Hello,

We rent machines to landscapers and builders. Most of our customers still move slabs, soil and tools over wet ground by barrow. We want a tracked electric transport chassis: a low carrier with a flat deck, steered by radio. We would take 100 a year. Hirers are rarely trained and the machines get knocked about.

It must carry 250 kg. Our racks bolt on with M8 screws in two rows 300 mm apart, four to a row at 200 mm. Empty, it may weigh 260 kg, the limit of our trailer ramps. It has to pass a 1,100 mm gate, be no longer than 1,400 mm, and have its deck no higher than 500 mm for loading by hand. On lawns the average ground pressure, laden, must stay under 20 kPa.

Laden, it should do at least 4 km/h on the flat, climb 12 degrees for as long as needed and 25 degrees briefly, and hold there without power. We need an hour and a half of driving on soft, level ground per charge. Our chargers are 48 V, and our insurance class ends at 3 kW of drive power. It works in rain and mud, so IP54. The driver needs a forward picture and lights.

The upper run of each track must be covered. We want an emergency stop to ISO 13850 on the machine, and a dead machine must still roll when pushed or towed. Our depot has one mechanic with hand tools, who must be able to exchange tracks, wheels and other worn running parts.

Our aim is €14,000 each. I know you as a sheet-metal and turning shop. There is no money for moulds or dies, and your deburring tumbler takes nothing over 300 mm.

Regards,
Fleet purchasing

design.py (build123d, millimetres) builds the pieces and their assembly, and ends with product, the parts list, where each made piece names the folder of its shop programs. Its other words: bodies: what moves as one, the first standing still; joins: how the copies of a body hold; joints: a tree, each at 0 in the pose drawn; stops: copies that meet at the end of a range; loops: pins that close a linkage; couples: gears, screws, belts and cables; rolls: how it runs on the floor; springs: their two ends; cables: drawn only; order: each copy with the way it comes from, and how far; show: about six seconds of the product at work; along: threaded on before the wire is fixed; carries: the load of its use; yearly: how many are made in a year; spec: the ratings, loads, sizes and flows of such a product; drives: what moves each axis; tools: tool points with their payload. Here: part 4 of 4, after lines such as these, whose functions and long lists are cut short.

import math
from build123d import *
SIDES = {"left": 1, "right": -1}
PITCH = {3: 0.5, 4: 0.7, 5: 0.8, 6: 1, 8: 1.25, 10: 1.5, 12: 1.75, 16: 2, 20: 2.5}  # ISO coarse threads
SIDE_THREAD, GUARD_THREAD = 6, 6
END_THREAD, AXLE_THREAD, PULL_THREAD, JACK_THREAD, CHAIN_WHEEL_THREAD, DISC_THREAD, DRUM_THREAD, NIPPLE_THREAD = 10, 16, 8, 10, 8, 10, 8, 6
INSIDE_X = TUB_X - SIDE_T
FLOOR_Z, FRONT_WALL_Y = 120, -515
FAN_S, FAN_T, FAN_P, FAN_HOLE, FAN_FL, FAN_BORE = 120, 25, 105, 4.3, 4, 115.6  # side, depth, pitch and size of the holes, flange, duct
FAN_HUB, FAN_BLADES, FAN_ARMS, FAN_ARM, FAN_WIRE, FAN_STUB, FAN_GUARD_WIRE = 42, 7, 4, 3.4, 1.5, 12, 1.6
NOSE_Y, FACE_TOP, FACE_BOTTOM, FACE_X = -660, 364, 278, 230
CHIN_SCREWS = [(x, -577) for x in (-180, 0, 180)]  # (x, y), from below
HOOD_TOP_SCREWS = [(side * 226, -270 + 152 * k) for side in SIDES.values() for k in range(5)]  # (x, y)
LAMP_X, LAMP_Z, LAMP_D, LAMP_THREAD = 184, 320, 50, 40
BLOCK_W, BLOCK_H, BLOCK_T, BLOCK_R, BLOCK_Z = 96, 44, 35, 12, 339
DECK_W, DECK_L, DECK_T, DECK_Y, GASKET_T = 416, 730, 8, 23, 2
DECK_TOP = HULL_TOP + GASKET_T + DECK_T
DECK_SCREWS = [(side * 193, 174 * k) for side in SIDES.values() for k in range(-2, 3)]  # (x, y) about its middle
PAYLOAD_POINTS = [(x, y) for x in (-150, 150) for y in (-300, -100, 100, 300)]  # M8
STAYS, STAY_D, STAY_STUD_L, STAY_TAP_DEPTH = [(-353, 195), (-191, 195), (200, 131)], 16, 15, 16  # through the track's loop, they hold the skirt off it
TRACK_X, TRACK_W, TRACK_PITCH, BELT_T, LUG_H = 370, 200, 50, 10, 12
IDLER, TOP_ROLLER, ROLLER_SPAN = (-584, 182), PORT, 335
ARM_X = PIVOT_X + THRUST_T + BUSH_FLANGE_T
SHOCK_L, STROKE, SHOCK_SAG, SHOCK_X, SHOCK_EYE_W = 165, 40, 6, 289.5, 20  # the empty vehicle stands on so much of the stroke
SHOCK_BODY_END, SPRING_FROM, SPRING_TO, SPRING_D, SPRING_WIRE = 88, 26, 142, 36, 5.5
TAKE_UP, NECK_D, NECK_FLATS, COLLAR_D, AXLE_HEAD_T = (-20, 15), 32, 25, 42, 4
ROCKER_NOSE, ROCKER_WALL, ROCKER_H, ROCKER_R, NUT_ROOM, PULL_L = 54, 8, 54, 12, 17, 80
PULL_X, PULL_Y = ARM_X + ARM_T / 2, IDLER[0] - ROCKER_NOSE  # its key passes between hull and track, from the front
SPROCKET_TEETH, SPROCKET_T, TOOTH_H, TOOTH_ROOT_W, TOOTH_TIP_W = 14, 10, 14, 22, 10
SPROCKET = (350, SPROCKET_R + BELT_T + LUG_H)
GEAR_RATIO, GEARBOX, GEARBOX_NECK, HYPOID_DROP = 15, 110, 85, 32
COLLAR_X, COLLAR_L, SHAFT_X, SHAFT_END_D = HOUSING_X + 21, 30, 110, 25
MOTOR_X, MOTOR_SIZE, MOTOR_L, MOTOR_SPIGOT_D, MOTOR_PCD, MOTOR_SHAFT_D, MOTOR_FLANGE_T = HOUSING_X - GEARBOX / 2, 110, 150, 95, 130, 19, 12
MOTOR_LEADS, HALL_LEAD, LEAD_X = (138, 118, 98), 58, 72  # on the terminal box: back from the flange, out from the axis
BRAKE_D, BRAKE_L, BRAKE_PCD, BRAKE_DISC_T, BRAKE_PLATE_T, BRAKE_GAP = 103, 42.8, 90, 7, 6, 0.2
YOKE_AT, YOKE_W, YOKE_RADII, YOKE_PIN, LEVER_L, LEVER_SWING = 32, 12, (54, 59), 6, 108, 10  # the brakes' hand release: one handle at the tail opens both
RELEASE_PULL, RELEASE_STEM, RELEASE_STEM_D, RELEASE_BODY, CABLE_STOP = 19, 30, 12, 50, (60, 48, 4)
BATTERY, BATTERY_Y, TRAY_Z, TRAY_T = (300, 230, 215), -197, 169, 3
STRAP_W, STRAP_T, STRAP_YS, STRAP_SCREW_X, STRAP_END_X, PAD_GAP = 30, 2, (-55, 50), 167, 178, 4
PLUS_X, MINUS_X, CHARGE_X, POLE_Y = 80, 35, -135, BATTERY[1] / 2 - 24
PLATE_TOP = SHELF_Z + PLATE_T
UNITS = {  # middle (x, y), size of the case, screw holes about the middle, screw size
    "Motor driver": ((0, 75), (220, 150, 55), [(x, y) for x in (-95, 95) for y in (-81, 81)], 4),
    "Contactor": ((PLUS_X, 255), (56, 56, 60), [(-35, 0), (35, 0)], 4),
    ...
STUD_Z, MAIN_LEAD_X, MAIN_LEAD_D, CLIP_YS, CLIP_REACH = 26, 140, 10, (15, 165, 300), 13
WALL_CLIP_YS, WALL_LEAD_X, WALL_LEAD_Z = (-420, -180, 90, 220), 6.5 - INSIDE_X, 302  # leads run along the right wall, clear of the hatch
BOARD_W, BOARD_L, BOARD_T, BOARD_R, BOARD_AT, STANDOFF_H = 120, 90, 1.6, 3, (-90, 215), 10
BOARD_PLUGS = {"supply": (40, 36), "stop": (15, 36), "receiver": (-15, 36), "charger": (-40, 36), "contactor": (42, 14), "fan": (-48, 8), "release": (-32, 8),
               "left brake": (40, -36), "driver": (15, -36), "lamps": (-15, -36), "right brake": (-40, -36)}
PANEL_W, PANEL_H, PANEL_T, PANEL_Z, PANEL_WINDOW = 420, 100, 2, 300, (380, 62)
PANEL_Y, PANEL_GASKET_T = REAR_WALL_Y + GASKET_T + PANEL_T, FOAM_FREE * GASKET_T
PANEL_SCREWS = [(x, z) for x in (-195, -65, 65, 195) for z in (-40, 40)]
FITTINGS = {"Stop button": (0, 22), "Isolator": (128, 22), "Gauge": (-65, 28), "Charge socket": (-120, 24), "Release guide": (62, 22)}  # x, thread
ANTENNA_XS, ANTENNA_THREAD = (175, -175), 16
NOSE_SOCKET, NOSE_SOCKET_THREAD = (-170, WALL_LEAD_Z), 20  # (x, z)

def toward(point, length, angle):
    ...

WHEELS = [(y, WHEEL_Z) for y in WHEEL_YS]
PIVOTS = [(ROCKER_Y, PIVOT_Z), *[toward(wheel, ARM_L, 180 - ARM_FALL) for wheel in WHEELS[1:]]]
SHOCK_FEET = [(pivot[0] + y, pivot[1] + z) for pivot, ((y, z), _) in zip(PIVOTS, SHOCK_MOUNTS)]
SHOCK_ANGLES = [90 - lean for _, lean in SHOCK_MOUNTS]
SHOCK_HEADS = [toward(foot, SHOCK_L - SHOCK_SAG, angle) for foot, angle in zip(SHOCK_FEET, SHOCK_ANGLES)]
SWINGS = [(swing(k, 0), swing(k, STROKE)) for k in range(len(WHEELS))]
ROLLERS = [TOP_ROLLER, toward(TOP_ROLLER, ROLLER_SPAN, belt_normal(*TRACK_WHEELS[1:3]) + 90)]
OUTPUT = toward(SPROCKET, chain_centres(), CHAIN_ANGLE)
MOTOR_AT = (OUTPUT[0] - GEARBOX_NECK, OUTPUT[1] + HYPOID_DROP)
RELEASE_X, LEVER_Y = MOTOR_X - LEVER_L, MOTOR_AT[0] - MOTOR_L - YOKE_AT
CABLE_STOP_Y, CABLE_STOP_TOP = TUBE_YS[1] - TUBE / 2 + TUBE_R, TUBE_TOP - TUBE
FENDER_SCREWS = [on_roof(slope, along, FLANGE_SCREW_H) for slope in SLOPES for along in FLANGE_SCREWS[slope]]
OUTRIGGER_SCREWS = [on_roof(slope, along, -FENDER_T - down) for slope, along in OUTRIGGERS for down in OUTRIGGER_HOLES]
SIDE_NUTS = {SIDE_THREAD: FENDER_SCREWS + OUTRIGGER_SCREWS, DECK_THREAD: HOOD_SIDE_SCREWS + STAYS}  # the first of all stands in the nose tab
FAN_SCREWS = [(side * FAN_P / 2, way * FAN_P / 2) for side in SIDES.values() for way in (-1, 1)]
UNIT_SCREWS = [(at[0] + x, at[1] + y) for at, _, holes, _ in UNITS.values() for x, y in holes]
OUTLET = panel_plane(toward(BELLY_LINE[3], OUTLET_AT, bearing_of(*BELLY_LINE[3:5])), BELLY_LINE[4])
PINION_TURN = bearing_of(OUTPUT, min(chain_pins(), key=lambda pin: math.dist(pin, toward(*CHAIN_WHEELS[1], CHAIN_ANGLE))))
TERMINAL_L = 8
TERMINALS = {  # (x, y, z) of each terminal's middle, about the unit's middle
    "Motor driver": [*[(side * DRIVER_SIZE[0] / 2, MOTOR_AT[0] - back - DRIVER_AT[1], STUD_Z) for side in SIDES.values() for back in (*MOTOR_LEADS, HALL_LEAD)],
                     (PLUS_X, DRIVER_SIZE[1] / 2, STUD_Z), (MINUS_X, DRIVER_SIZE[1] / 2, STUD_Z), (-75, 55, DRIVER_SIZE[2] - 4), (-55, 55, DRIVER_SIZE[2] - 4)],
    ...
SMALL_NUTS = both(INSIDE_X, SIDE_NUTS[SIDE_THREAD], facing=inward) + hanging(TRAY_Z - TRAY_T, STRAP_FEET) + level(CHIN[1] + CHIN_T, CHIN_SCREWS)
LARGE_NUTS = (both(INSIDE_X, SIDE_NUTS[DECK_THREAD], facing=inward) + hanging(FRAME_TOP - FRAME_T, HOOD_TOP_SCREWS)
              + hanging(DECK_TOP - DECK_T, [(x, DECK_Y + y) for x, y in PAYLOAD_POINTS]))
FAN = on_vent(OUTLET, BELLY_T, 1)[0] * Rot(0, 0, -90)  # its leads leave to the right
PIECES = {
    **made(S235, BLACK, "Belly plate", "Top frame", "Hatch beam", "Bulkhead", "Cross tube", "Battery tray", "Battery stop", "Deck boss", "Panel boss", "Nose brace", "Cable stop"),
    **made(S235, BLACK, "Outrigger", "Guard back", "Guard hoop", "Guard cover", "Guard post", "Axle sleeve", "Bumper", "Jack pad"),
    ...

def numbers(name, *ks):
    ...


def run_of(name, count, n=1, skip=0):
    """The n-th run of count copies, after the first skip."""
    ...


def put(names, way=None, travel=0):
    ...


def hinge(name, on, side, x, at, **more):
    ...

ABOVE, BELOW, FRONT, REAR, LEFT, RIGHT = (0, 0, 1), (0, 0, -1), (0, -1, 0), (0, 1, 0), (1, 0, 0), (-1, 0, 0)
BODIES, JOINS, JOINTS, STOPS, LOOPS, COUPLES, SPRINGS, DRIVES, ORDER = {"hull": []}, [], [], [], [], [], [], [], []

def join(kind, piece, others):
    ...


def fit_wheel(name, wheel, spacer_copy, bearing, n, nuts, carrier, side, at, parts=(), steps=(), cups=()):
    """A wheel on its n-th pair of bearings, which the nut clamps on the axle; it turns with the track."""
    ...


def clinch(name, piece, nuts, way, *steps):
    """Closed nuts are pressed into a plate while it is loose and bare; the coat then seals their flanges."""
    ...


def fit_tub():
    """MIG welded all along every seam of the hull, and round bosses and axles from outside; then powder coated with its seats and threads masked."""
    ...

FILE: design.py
def fit_vents():
    inside, outside, screws, hatch = OUTLET.z_dir, -OUTLET.z_dir, len(FAN_SCREWS), [0, 0, 330]
    BODIES["fan"] = ["Fan rotor-1"]
    JOINTS.append({"name": "fan", "type": "hinge", "on": "hull", "moves": "fan", "at": list(OUTLET.origin), "axis": list(inside)})
    pairs = [run_of("Filter nut", 2, n, screws) for n in range(1, 5)]  # the fan's nuts go in sideways, between its flanges
    ORDER.extend([put(["Filter guard-1", "Filter mat-1"], FRONT, 30), put(run_of("Inlet screw", screws), FRONT, 20), {"put": run_of("Filter nut", screws), "path": [[0, 250, 0], hatch]},
                  {"group": "fan", "steps": [put(["Fan-1", "Fan rotor-1", "Fan leads-1"]), put(["Fan guard-1"], inside, 20), *[put(pair, way, 30) for pair, way in zip(pairs[2:], (LEFT, RIGHT))],
                                             put(run_of("Fan guard screw", screws), inside, 20)]},
                  {"put": ["@fan"], "path": [list(inside * 10), [110, 0, 0], list(OUTLET.y_dir * -90), [0, -70, 25], hatch]}, put(["Filter guard-2", "Filter mat-2"], outside, 30),
                  *[{"put": pair, "path": [[side * 30, 0, 0], [0, -150, 0], hatch]} for pair, side in zip(pairs, SIDES.values())], put(run_of("Fan screw", screws), outside, 20)])


def fit_drive(name, side, n):
    out, back = (side, 0, 0), (-side, 0, 0)
    inner, outer = run_of("Drive bearing inner", 2, n + 2), run_of("Drive bearing outer", 2, n + 2)
    housing, shaft, case, pinion = f"Bearing housing-{n}", f"Drive shaft-{n}", f"Gearbox {name}-1", f"Chain pinion-{n}"
    keys, gears, motor = [f"Gearbox key-{n}", f"Pinion key-{n}"], [f"Gearbox input-{n}", f"Gearbox output-{n}"], [f"Motor-{n}", f"Motor rotor-{n}"]
    BODIES[f"{name} output"] = [shaft, *inner, *keys, gears[1], pinion, f"End washer-{n}", f"End bolt-{n}"]
    BODIES[f"{name} rotor"] = [motor[1], gears[0], f"Brake disc-{n}"]
    JOINTS.extend([hinge(f"{name} output", "hull", side, COLLAR_X, OUTPUT), {**hinge(f"{name} rotor", "hull", side, MOTOR_X, MOTOR_AT), "axis": [0, side, 0]}])
    COUPLES.extend([{"follows": f"{name} output", "drive": f"{name} sprocket", "between": [pinion, f"Chain wheel-{n}"], "belt": f"Chain-{n}"},
                    {"follows": f"{name} rotor", "drive": f"{name} output", "ratio": GEAR_RATIO, "between": gears, "unit": True}])
    DRIVES.append({"joint": f"{name} sprocket", "by": motor, "rated": 107, "peak": 200, "speed": 720, "brake": True})
    join("press", shaft, inner + keys)
    join("press", housing, [f"Shaft seal-{n}"])
    join("press", motor[1], gears[:1])  # a keyed push fit
    key_side = (0, *toward((0, 0), 1, PINION_TURN))
    ORDER.extend([
        {"group": f"{name} shaft", "steps": [put([shaft]), put([inner[0], outer[0]], back, 110), put([f"Housing spacer-{n}"], out, 100),
                                             put([inner[1], outer[1]], out, 90), put(keys[:1], key_side, 20)]},
        {"group": f"{name} drive", "steps": [put([housing]), put([f"@{name} shaft"], back, 130), put([f"Shaft seal-{n}"], out, 60), put([f"Housing O-ring-{n}"], out, 60),
                                             put([case, *gears], back, 120), put(run_of("Gearbox screw", 4, n), back, 140), put(motor, FRONT, 60), put(run_of("Motor screw", 4, n), FRONT, 30),
                                             put([f"Brake-{n}", f"Brake plate-{n}", f"Brake disc-{n}", f"Brake yoke-{n}"], FRONT, 40), put(run_of("Brake screw", 3, n), FRONT, 60)]},
        {"put": [f"@{name} drive"], "path": [[-side * 126, 0, 0], [0, 0, 300]]}, put(run_of("Housing bolt", 6, n), out, 30), put(keys[1:], key_side, 12)])


def fit_rear_axle():
    """Its nuts clamp it in the side plates' slots."""
    ORDER.extend([{"group": "rear axle", "steps": [put(["Rear axle-1"]), put(["Axle shim-1"], LEFT, 190), put(["Axle shim-2"], RIGHT, 190),
                                                   put(["Shoulder washer-1"], LEFT, 190), put(["Shoulder washer-2"], RIGHT, 190)]}, put(["@rear axle"], REAR, 220)])
    for n in (1, 2):
        ORDER.extend([{"group": f"jack screw {n}", "steps": [put([f"Jack screw-{n}"]), put([f"Jack nut-{n}"], FRONT, 60)]}, put([f"@jack screw {n}"], REAR, 60)])


def fit_arm(name, side, n, k, plate, *steps):
    """The k-th of a side's four arms, with its pin and shock."""
    out, back, i = (side, 0, 0), (-side, 0, 0), 4 * (n - 1) + k + 1
    arm, shock, rod = (f"{name} {what} {k + 1}" for what in ("arm", "shock", "rod"))
    hub, axle, stud, nipple, bushes, seals = f"Arm hub-{i}", f"Wheel axle-{i}", f"Arm stud-{i}", f"Grease nipple-{i}", numbers("Pivot bush", i, 8 + i), numbers("Pivot seal", i, 8 + i)
    body, piston, rubber, spring, foot = f"Shock body-{i}", f"Shock rod-{i}", f"Bump rubber-{i}", f"Shock spring-{i}", [side * SHOCK_X, *SHOCK_FEET[k]]
    BODIES.update({arm: [plate, hub, axle, stud, nipple, *bushes, *seals, f"Shock screw-{8 + i}"], shock: [body, spring], rod: [piston, rubber]})
    join("weld", plate, [hub, axle, stud])
    join("press", hub, bushes)
    JOINTS.extend([hinge(arm, "hull", side, ARM_X, PIVOTS[k], range=list(SWINGS[k])), hinge(shock, "hull", side, SHOCK_X, SHOCK_HEADS[k]),
                   {"name": rod, "type": "slide", "on": shock, "moves": rod, "at": foot, "axis": [0, *toward((0, 0), 1, SHOCK_ANGLES[k])], "range": [-SHOCK_SAG, STROKE - SHOCK_SAG]}])
    LOOPS.append({"between": [rod, arm], "at": foot, "axis": [1, 0, 0]})
    STOPS.extend([{"joint": arm, "at": SWINGS[k][0], "between": [piston, body]}, {"joint": arm, "at": SWINGS[k][1], "between": [rubber, body]}])
    SPRINGS.append({"copy": spring, "from": [shock, [side * SHOCK_X, *toward(SHOCK_HEADS[k], -SPRING_FROM, SHOCK_ANGLES[k])]], "to": [arm, foot]})  # through the rod's eye
    ORDER.extend([{"group": arm, "steps": [put([plate]), put([hub, axle, stud], out, 30), put(bushes[:1], back, 30), put(bushes[1:], out, 30), put([nipple], BELOW, 12), *steps,
                                           put(seals[:1], back, 10), put(seals[1:], out, 10), put([f"Pivot pin-{i}"], out, 100), put([f"Thrust washer-{i}"], back, 50)]},
                  put([f"@{arm}"], out, 60), put([f"Pivot screw-{i}"], out, 120), put([body, piston, rubber, spring], out, 200), put(numbers("Shock screw", i, 8 + i), out, 50)])


def fit_rocker(name, side, n):
    """The first arm, with the idler's axle in its slot."""
    rocker, tensioner, turned = f"{name} arm 1", f"{name} tensioner", f"{name} tension screw"
    plate, axle, collar, screw, nut = (f"{piece}-{n}" for piece in ("Rocker plate", "Idler axle", "Idler collar", "Tension screw", "Tension nut"))
    fit_arm(name, side, n, 0, plate, put([axle], (-side, 0, 0), 220), put([nut], (side, 0, 0), 20), put([screw], FRONT, PULL_L + 10), put([collar], (side, 0, 0), 200))
    BODIES.update({tensioner: [axle, collar], turned: [screw, nut]})
    lead = PITCH[PULL_THREAD] / 360
    JOINTS.extend([{"name": turned, "type": "hinge", "on": rocker, "moves": turned, "at": [side * PULL_X, PULL_Y, IDLER[1]], "axis": list(REAR), "range": [end / lead for end in TAKE_UP]},
                   {"name": tensioner, "type": "slide", "on": rocker, "moves": tensioner, "at": [side * PULL_X, *IDLER], "axis": list(FRONT), "range": list(TAKE_UP), "holds_by": [axle, plate]}])
    COUPLES.append({"follows": tensioner, "drive": turned, "ratio": lead, "between": [axle, screw]})  # the idler's nut is slackened first


def fit_final_drive(name, side, n):
    out, back, sprocket = (side, 0, 0), (-side, 0, 0), f"{name} sprocket"
    disc, chain_wheel, screws = f"Track sprocket-{n}", f"Chain wheel-{n}", [run_of("Sprocket screw", 6, n), run_of("Chain wheel screw", 6, n)]
    drums, washers, bolts, nuts = numbers("Sprocket drum", n, 2 + n), [run_of("Drum washer", 6, m) for m in (n, 2 + n)], run_of("Drum screw", 6, n), run_of("Drum nut", 6, n)
    plate, sleeve, cover, hoop, posts = f"Guard back-{n}", f"Axle sleeve-{n}", f"Guard cover-{n}", f"Guard hoop-{n}", run_of("Guard post", 2, n)
    join("weld", plate, [sleeve])
    join("weld", cover, [hoop, *posts])
    ORDER.extend([{"group": f"{name} guard back", "steps": [put([plate]), put([sleeve], back, 30)]}, put([f"@{name} guard back"], out, 190),
                  put([f"Chain pinion-{n}"], out, 50), put([f"End washer-{n}"], out, 20), put([f"End bolt-{n}"], out, 30)])
    fit_wheel(sprocket, f"Sprocket hub-{n}", f"Hub spacer-{n}", "Drive bearing", n, [f"Axle washer-{n}", f"Axle nut-{n}"], "hull", side, SPROCKET,
              [disc, chain_wheel, *screws[0], *screws[1], *drums, *washers[0], *washers[1], *bolts, *nuts], [put([chain_wheel], back, 30), put(screws[1], back, 45)])
    ORDER.extend([{"put": [f"Chain-{n}"], "in_place": "wound"}, {"group": f"{name} guard", "steps": [put([cover]), put([hoop], back, 20), put(posts, back, 20)]},
                  put([f"@{name} guard"], out, 170), put(run_of("Guard screw", 2, n), back, 20),
                  {"group": f"{name} drums", "steps": [put([disc]), put(drums[:1], back, 20), put(drums[1:], out, 20), put(washers[0], back, 20), put(bolts, back, 110),
                                                       put(washers[1], out, 20), put(nuts, out, 20)]},
                  put([f"@{name} drums"], out, 120), put(screws[0], out, 70)])


def fit_running_gear(name, side, n):
    """The endless track goes on sideways while idler and first wheel are off; these follow, with the idler's axle drawn back."""
    track, arms = f"Track-{n}", len(WHEELS)
    fit_rocker(name, side, n)
    for k in range(1, arms):
        fit_arm(name, side, n, k, f"Arm plate-{(arms - 1) * (n - 1) + k}")
    fit_final_drive(name, side, n)
    wheels = [(f"{name} roller {k + 1}", f"Carrier roller-{i}", 8 + i, "hull", ROLLERS[k]) for k, i in enumerate((2 * n - 1, 2 * n))]
    wheels += [(f"{name} wheel {k + 1}", f"Road wheel-{i}", i, f"{name} arm {k + 1}", WHEELS[k]) for k, i in enumerate(range(4 * n - 3, 4 * n + 1))][::-1]
    wheels.insert(-1, (f"{name} idler", f"Idler-{n}", 12 + n, f"{name} tensioner", IDLER))
    for joint, wheel, i, carrier, at in wheels:
        if at == IDLER:
            ORDER.append({"put": [track, f"Track clips-{n}"], "in_place": "wound"})
        fit_wheel(joint, wheel, f"Wheel spacer-{i}", "Wheel bearing", i, [f"Wheel washer-{i}", f"Wheel nut-{i}"], carrier, side, at, cups=run_of("Bearing cup", 2, i))
        COUPLES.append({"follows": joint, "drive": f"{name} sprocket", "between": [wheel, f"Sprocket drum-{n}"], "belt": track})


def fit_release():
    """Pulled and twisted, the handle holds both brakes open, so that a dead vehicle can be pushed or towed; its switch then bars driving."""
    BODIES["release"] = ["Release handle-1"]
    JOINTS.append({"name": "release", "type": "slide", "on": "hull", "moves": "release", "at": [FITTINGS["Release guide"][0], PANEL_Y, PANEL_Z], "axis": list(REAR), "range": [0, RELEASE_PULL],
                   "holds_by": ["Release handle-1", "Release guide-1"]})
    for n, (name, side) in enumerate(SIDES.items(), 1):
        joint, lever = f"{name} brake lever", f"Brake lever-{n}"
        BODIES[joint] = [f"Brake yoke-{n}", lever]
        JOINTS.append({**hinge(joint, "hull", side, MOTOR_X, (LEVER_Y, MOTOR_AT[1]), range=[0, LEVER_SWING]), "axis": [0, 0, -side]})
        COUPLES.append({"follows": joint, "drive": "release", "ratio": LEVER_SWING / RELEASE_PULL, "cable": True})
        ORDER.append({"put": [lever], "path": [[-side * 10, 0, 0], [0, 0, 220]]})


def fit_electrics():
    units = [f"{name}-1" for name in UNITS]
    fittings, nuts = ["Gauge-1", "Charge socket-1", *run_of("Antenna", 2)], ["Stop nut-1", "Gauge nut-1", "Charge socket nut-1", "Release nut-1", *run_of("Antenna nut", 2)]
    BODIES.update({"stop": ["Stop head-1"], "isolator": ["Isolator knob-1"]})
    JOINTS.extend([{"name": "stop", "type": "slide", "on": "hull", "moves": "stop", "at": [FITTINGS["Stop button"][0], PANEL_Y, PANEL_Z], "axis": list(FRONT), "range": [0, 5]},
                   {"name": "isolator", "type": "hinge", "on": "hull", "moves": "isolator", "at": [FITTINGS["Isolator"][0], PANEL_Y, PANEL_Z], "axis": list(REAR), "range": [0, 90]}])
    for n in (1, 2):
        join("stake", f"Cross tube-{n}", numbers("Rivet nut", n, n + 2))
    join("glue", "Side plate-2", run_of("Wall clip", len(WALL_CLIP_YS)))
    ORDER.extend([
        put(["Nose socket-1"], FRONT, 30), put(["Nose socket nut-1"], REAR, 30), {"put": run_of("Wall clip", len(WALL_CLIP_YS)), "path": [[100, 0, 20], [0, 125, 0], [0, 0, 150]]},
        {"group": "electrics", "steps": [put(["Electronics plate-1"]), put(units, ABOVE, 20), put(run_of("Unit screw", len(UNIT_SCREWS)), ABOVE, 70), put(run_of("Cable clip", 3), ABOVE, 20),
                                         put(run_of("Clip screw", 3), ABOVE, 20), put(run_of("Standoff", 4), ABOVE, 20), put(["Control board-1"], ABOVE, 20), put(run_of("Board screw", 4), ABOVE, 20)]},
        put(run_of("Rivet nut", 4), ABOVE, 20), put(["@electrics"], ABOVE, 130), put(run_of("Plate screw", 4), ABOVE, 30),
        {"group": "panel", "steps": [put(["Rear panel-1"]), put(["Stop button-1", "Stop head-1"], REAR, 30), put(fittings, REAR, 40),
                                     put(["Release guide-1", "Release handle-1"], REAR, 60), put(nuts, FRONT, 60), put(["Stop contacts-1"], FRONT, 20),
                                     put(["Isolator-1"], FRONT, 30), put(["Isolator seal-1"], REAR, 30), put(["Isolator nut-1"], REAR, 30), put(["Isolator knob-1"], REAR, 20)]},
        put(["Panel gasket-1"], REAR, 20), put(["@panel"], REAR, 90), put(run_of("Panel screw", len(PANEL_SCREWS)), REAR, 20), put(["Battery-1"], ABOVE, 260)])
    for n in range(1, len(STRAP_YS) + 1):
        strap, pad = f"Battery strap-{n}", f"Battery pad-{n}"
        join("glue", strap, [pad])
        ORDER.extend([{"group": f"strap {n}", "steps": [put([strap]), put([pad], BELOW, 20)]}, put([f"@strap {n}"], ABOVE, 260), put(run_of("Strap screw", 2, n), ABOVE, 20)])


def fit_shell():
    """Hood and fenders are TIG welded at their corners, dressed and powder coated."""
    welding, lamps, stays = [put(["Hood-1"])], [], len(STAYS)
    for n, (name, side) in enumerate(SIDES.items(), 1):
        facets, tab = [f"Cheek-{n}", f"Brow-{n}"], f"Nose tab-{n}"
        join("weld", "Hood-1", facets)
        join("weld", facets[0], [facets[1], tab])
        clinch(f"{name} tab", tab, run_of("Small closed nut", len(SIDE_NUTS[SIDE_THREAD]), n)[:1], (-side, 0, 0))
        welding += [*[put([facet], (side, 0, 0), 30) for facet in facets], put([f"@{name} tab"], (side, 0, 0), 30)]
        lamps += [put([f"Lamp-{n}", f"Lamp reflector-{n}", f"Lamp lens-{n}"], FRONT, 50), put([f"Lamp nut-{n}"], REAR, 40)]
    ORDER.extend([{"group": "hood", "steps": [*welding, *lamps, put(["Camera-1"], FRONT, 20), put(["Sensor block-1"], FRONT, 50), put(run_of("Unit screw", 4, skip=len(UNIT_SCREWS)), REAR, 20)]},
                  put(["@hood"], ABOVE, 220), put(run_of("Hood screw", len(HOOD_TOP_SCREWS)), ABOVE, 20)])
    clinch("chin", "Chin cover-1", run_of("Small closed nut", len(CHIN_SCREWS), skip=len(SMALL_NUTS) - len(CHIN_SCREWS)), ABOVE)
    ORDER.extend([put(["@chin"], FRONT, 110), put(run_of("Chin screw", len(CHIN_SCREWS)), BELOW, 20)])
    for n, (name, side) in enumerate(SIDES.items(), 1):
        out, fender, flanges, feet = (side, 0, 0), f"Fender {name}-1", len(FENDER_SCREWS), len(OUTRIGGER_SCREWS)
        join("weld", fender, [f"Skirt-{n}"])
        ORDER.extend([{"put": [f"Hood side-{n}"], "path": [[side * 3, 0, 0], [0, 0, 220]]}, put(run_of("Hood screw", 2, n, len(HOOD_TOP_SCREWS)), out, 20),
                      put(run_of("Outrigger", 3, n), out, 240), put(run_of("Fender screw", feet, n, 2 * flanges), out, 20), put(run_of("Skirt stay", stays, n), out, 260),
                      {"group": f"{name} fender", "steps": [put([fender]), put([f"Skirt-{n}"], out, 20)]}, put([f"@{name} fender"], out, 250),
                      put(run_of("Fender screw", flanges, n) + run_of("Skirt screw", stays, n), out, 20)])
    join("rests", "Controller-1", ["Hood-1"])
    join("glue", "Deck-1", ["Deck insulation-1"])
    clinch("deck", "Deck-1", run_of("Large closed nut", len(PAYLOAD_POINTS), skip=len(LARGE_NUTS) - len(PAYLOAD_POINTS)), BELOW, put(["Deck insulation-1"], BELOW, 20))
    ORDER.extend([put(["Deck gasket-1"], ABOVE, 20), put(["@deck"], ABOVE, 40), put(run_of("Deck screw", len(DECK_SCREWS)), ABOVE, 30), put(["Controller-1"], ABOVE, 20)])


fit_tub()
fit_vents()
for number, (side_name, sign) in enumerate(SIDES.items(), 1):
    fit_drive(side_name, sign, number)
fit_release()
fit_rear_axle()
for number, (side_name, sign) in enumerate(SIDES.items(), 1):
    fit_running_gear(side_name, sign, number)
fit_electrics()
fit_shell()


# ---------------------------------------------------------------- harness
def lead(d, colour, *corners, bend_d=0):
    """A lead in the hull, from corner to corner, with bends of a little over three diameters."""
    points = [Vector(corner) for corner in corners]
    ways = [(b - a).normalized() for a, b in zip(points, points[1:])]
    through = [(points[0], ways[0])]
    for corner, before, after in zip(points[1:], ways, ways[1:]):
        setback = 3.3 * max(d, bend_d) * math.tan(math.radians(before.get_angle(after) / 2))
        through += [(corner - before * setback, before), (corner + after * setback, after)]
    through.append((points[-1], ways[-1]))
    return {"d": d, "finish": f"{colour} rubber", "through": [["hull", [round(v, 2) for v in point], [round(v, 4) for v in way]] for point, way in through]}


def terminal(unit, k, way, aside=0):
    """The middle of that face of a unit's k-th terminal which looks along way."""
    return Vector(*UNITS[unit][0], PLATE_TOP) + Vector(TERMINALS[unit][k]) + Vector(way) * (TERMINAL_L - 1) + Vector(aside, 0, 0)


def plug(name, aside=0):
    return Vector(BOARD_AT[0] + BOARD_PLUGS[name][0] + aside, BOARD_AT[1] + BOARD_PLUGS[name][1], PLATE_TOP + STANDOFF_H + BOARD_T)


def pole(x):
    return Vector(x, BATTERY_Y + BATTERY[1] / 2 - 15, TRAY_Z + BATTERY[2] + 8)


def fitting(name, depth, aside=0, up=0):
    return Vector(FITTINGS[name][0] + aside, PANEL_Y - depth, PANEL_Z + up)


def nose(out, aside=0, up=0):
    return Vector(NOSE_SOCKET[0] + aside, FRONT_WALL_Y - out, NOSE_SOCKET[1] + up)


def to(point, **moved):
    """The point with some of its x, y and z replaced."""
    return Vector(*(moved.get(axis, value) for axis, value in zip("xyz", point)))


def arch(d, colour, a, b, z):
    return lead(d, colour, a, to(a, z=z), to(b, z=z), b)


def dogleg(d, colour, a, b, y_first, y_second):
    return lead(d, colour, a, to(a, y=y_first), to(b, y=y_second), b)


def on_wall(y, up):
    """In the clips of the right wall."""
    return Vector(WALL_LEAD_X, y, WALL_LEAD_Z + up)


def power_leads():
    fuse, minus, rear_stud = terminal("Fuse holder", 0, ABOVE), terminal("Motor driver", 9, REAR), terminal("Contactor", 1, REAR)
    main, charge, port = terminal("Fuse holder", 1, REAR), fitting("Charge socket", 28, up=5), pole(CHARGE_X)
    feed, back = terminal("Contactor", 1, RIGHT) + (0, 4, 0), terminal("Motor driver", 9, RIGHT) + (0, 4, 0)
    small_fuse, plus_in, minus_in = terminal("Control fuse", 0, ABOVE), terminal("Converter", 1, ABOVE), terminal("Converter", 0, ABOVE)
    leads = [lead(MAIN_LEAD_D, "red", pole(PLUS_X), to(fuse, z=pole(PLUS_X).Z), fuse),
             lead(MAIN_LEAD_D, "red", main, to(fitting("Isolator", 64, 12), z=main.Z)),
             dogleg(MAIN_LEAD_D, "red", fitting("Isolator", 64, -12), rear_stud, 385, 322),
             lead(MAIN_LEAD_D, "red", terminal("Contactor", 0, FRONT), terminal("Motor driver", 8, REAR)),
             lead(MAIN_LEAD_D, "black", minus, to(minus, y=195), to(minus, y=195, z=pole(MINUS_X).Z), pole(MINUS_X)),
             lead(7, "black", charge, to(charge, y=425), on_wall(375, -7), on_wall(-15, -7), to(on_wall(-45, -7), x=-195), to(port, y=-55), port),
             lead(3, "red", feed, to(feed, x=42), to(feed, x=42, z=352), to(small_fuse, x=42, z=352), to(small_fuse, z=352), small_fuse),
             arch(3, "red", terminal("Control fuse", 1, ABOVE), plus_in, 350),
             lead(3, "black", back, to(back, x=-10), to(back, x=-10, y=265), to(back, x=-10, y=265, z=350), to(minus_in, z=350), minus_in),
             arch(3, "red", terminal("Converter", 2, ABOVE), plug("supply", -2.75), 366),
             arch(3, "black", terminal("Converter", 3, ABOVE), plug("supply", 2.75), 358)]
    for k, (colour, way) in enumerate([("black", -1), ("red", 1)]):
        start, gauge = terminal("Converter", k, ABOVE, 5 * way), fitting("Gauge", 26, 4 * way)
        fan, end = (FAN * Pos(way * FAN_WIRE / 2, -FAN_S / 2 - FAN_STUB, FAN_WIRE / 2)).position, plug("fan", -way)
        riser = to(fan, x=-92 - 2 * way)
        leads += [lead(2.5, colour, start, to(start, z=342), to(start, y=395, z=342), to(gauge, y=430), gauge),
                  lead(FAN_WIRE, colour, fan, riser, to(riser, z=356), to(end, z=356), end)]
    for n, (name, side) in enumerate(SIDES.items()):
        for k, (d, colour) in enumerate([(7, "blue"), (7, "green"), (7, "yellow"), (6, "grey")]):
            end = terminal("Motor driver", 4 * n + k, (side, 0, 0))
            box = to(end, x=side * (MOTOR_X + LEAD_X), z=MOTOR_AT[1] + 20)
            leads.append(lead(d, colour, box, to(box, z=end.Z), end))
        coil, end = Vector(side * (MOTOR_X + BRAKE_D / 2), MOTOR_AT[0] - MOTOR_L - 28, MOTOR_AT[1]), plug(f"{name} brake")
        wall = to(coil, x=side * (INSIDE_X - 28))
        leads.append(lead(5, "grey", coil, wall, to(wall, z=362), to(wall, y=end.Y, z=362), to(end, z=362), end))
    return leads


def signal_leads():
    (x, y), size = UNITS["Receiver"][:2]
    top, video, aerials = Vector(x, y, PLATE_TOP + size[2]), Vector(x - size[0] / 2, y + 9, WALL_LEAD_Z), [Vector(x + way * 10, y + size[1] / 2, PANEL_Z) for way in SIDES.values()]
    coil, interlock, lamps, camera = terminal("Contactor", 2, RIGHT), fitting("Charge socket", 28, 4, -6), nose(-18, up=5), nose(-18, up=-2)
    second, enable, switch = fitting("Stop button", 39, -5, 19), terminal("Motor driver", 11, ABOVE), fitting("Release guide", RELEASE_BODY - 6, up=11)
    leads = [arch(5, "yellow", plug("stop"), fitting("Stop button", 39, 5, 19), 350),
             lead(4, "yellow", second, to(second, z=358), to(second, y=365, z=372), to(enable, z=372), enable),
             arch(3, "grey", plug("release"), switch, 363),
             arch(4, "grey", plug("receiver"), top, 345),
             arch(4, "grey", plug("driver"), terminal("Motor driver", 10, ABOVE), 378),
             lead(5, "grey", coil, to(plug("contactor"), z=coil.Z), plug("contactor")),
             lead(3, "grey", plug("charger"), to(plug("charger"), z=345), to(interlock, y=395, z=345), to(interlock, y=395), interlock),
             lead(5, "grey", plug("lamps"), to(plug("lamps"), z=342), Vector(-205, 148, 342), on_wall(120, 6), on_wall(-442, 6), to(lamps, y=-475), lamps),
             lead(4, "black", video, on_wall(video.Y, 0), on_wall(-442, 0), to(camera, y=-475), camera),
             dogleg(4, "black", nose(15, up=5), Vector(0, NOSE_Y, BLOCK_Z), -600, -600)]
    for aerial, x in zip(aerials, ANTENNA_XS):
        antenna = Vector(x, PANEL_Y - 12, PANEL_Z)
        leads.append(lead(3, "black", aerial, to(aerial, y=372), to(aerial, y=372, z=333), to(antenna, y=372, z=333), to(antenna, y=445), antenna))
    return leads + [dogleg(4, "black", nose(15, side * 4, -4), Vector(side * LAMP_X, NOSE_Y + 32, LAMP_Z), -565, -590) for side in SIDES.values()]


def release_cables():
    """For each brake a sheath, from the handle's guide to the cable stop, and its wire, from the handle to the lever."""
    cables = []
    for name, side in SIDES.items():
        stem, stop = fitting("Release guide", RELEASE_STEM, 3 * side), Vector(side * RELEASE_X, CABLE_STOP_Y + CABLE_STOP[2], MOTOR_AT[1])
        bends = [to(stem, y=412), to(stop, y=352)]
        wire = lead(1.6, "grey", stem, *bends, to(stop, y=LEVER_Y), bend_d=5)
        wire["through"][0][0], wire["through"][-1][0] = "release", f"{name} brake lever"
        cables += [lead(5, "black", fitting("Release guide", RELEASE_BODY - 8, 3 * side), *bends, stop), {**wire, "finish": "steel"}]
    return cables


# ---------------------------------------------------------------- show
def drive(left, right, seconds, **more):
    turns = {f"{name} sprocket": 360 * way / (SPROCKET_TEETH * TRACK_PITCH) for name, way in zip(SIDES, (left, right))}
    return {"move": {**turns, "roll": (left + right) / 2, **more}, "seconds": seconds}


def over_bump(k):
    return {f"{name} arm {j + 1}": (0.6 if j else 0.2) * SWINGS[j][1] * (j == k) for name in SIDES for j in range(len(WHEELS))}


SHOW = [{"light": True, "seconds": 0.5}, drive(300, 300, 1), *[drive(450 + 150 * k, 450 + 150 * k, 0.35, **over_bump(k)) for k in range(len(WHEELS) + 1)],
        drive(1400, 700, 1), drive(0, 0, 1.8)]

product = {
    "name": "Tracked electric transport chassis",
    "yearly": 100,
    "pieces": PIECES,
    "bodies": BODIES,
    "joins": JOINS,
    "joints": JOINTS,
    "stops": STOPS,
    "loops": LOOPS,
    "couples": COUPLES,
    "springs": SPRINGS,
    "drives": DRIVES,
    "rolls": {"along": list(FRONT), "wheels": []},
    "tools": [{"on": "Deck-1", "at": [0, DECK_Y, DECK_TOP], "payload_kg": 250}],
    "carries": [{"on": ["Deck-1"], "newtons": 2450}],
    # 48 V, 70 A rated and 150 A peak: battery, 150 A fuse, isolator, contactor, motor driver and back, in 25 mm2.
    #   Each motor: three phases of 10 mm2 and a lead for its Hall sensors, from its own channel of the driver (80 A peak).
    #   Charge socket, 20 A: two cores to the battery's fused charge port.
    # 48 V, 2 A: from behind the isolator, through the 5 A fuse, to the converter and the gauge.
    # 24 V, 3.3 A of 5: from the converter to the control board. The board has an output and a lead each for both brakes (1 A each),
    #   the contactor's coil (0.3 A), the lamps (0.4 A, through the nose socket), the fan (0.16 A) and the receiver (0.4 A with the camera).
    #   The stop button has two channels. One contact lies in the feed of the contactor's coil and of both brakes, whose currents suppressor diodes quench;
    #   the other, on a lead of its own, opens the driver's enable input. The contactor's auxiliary contact tells the board if it has welded.
    #   At the board, leads whose pin-outs differ end in plugs of different series or pin counts.
    # 5 V, 0.1 A: made on the board, for its controller.
    # Signals: receiver to board (SBUS), board to driver (RS-485), charge socket and release handle to board (interlocks), camera to receiver, receiver to two antennas.
    "cables": power_leads() + signal_leads() + release_cables(),
    "order": ORDER,
    "show": SHOW,
    "spec": {"grams": 200000, "volts": 48, "watts": 3000, "ip": 54},
}
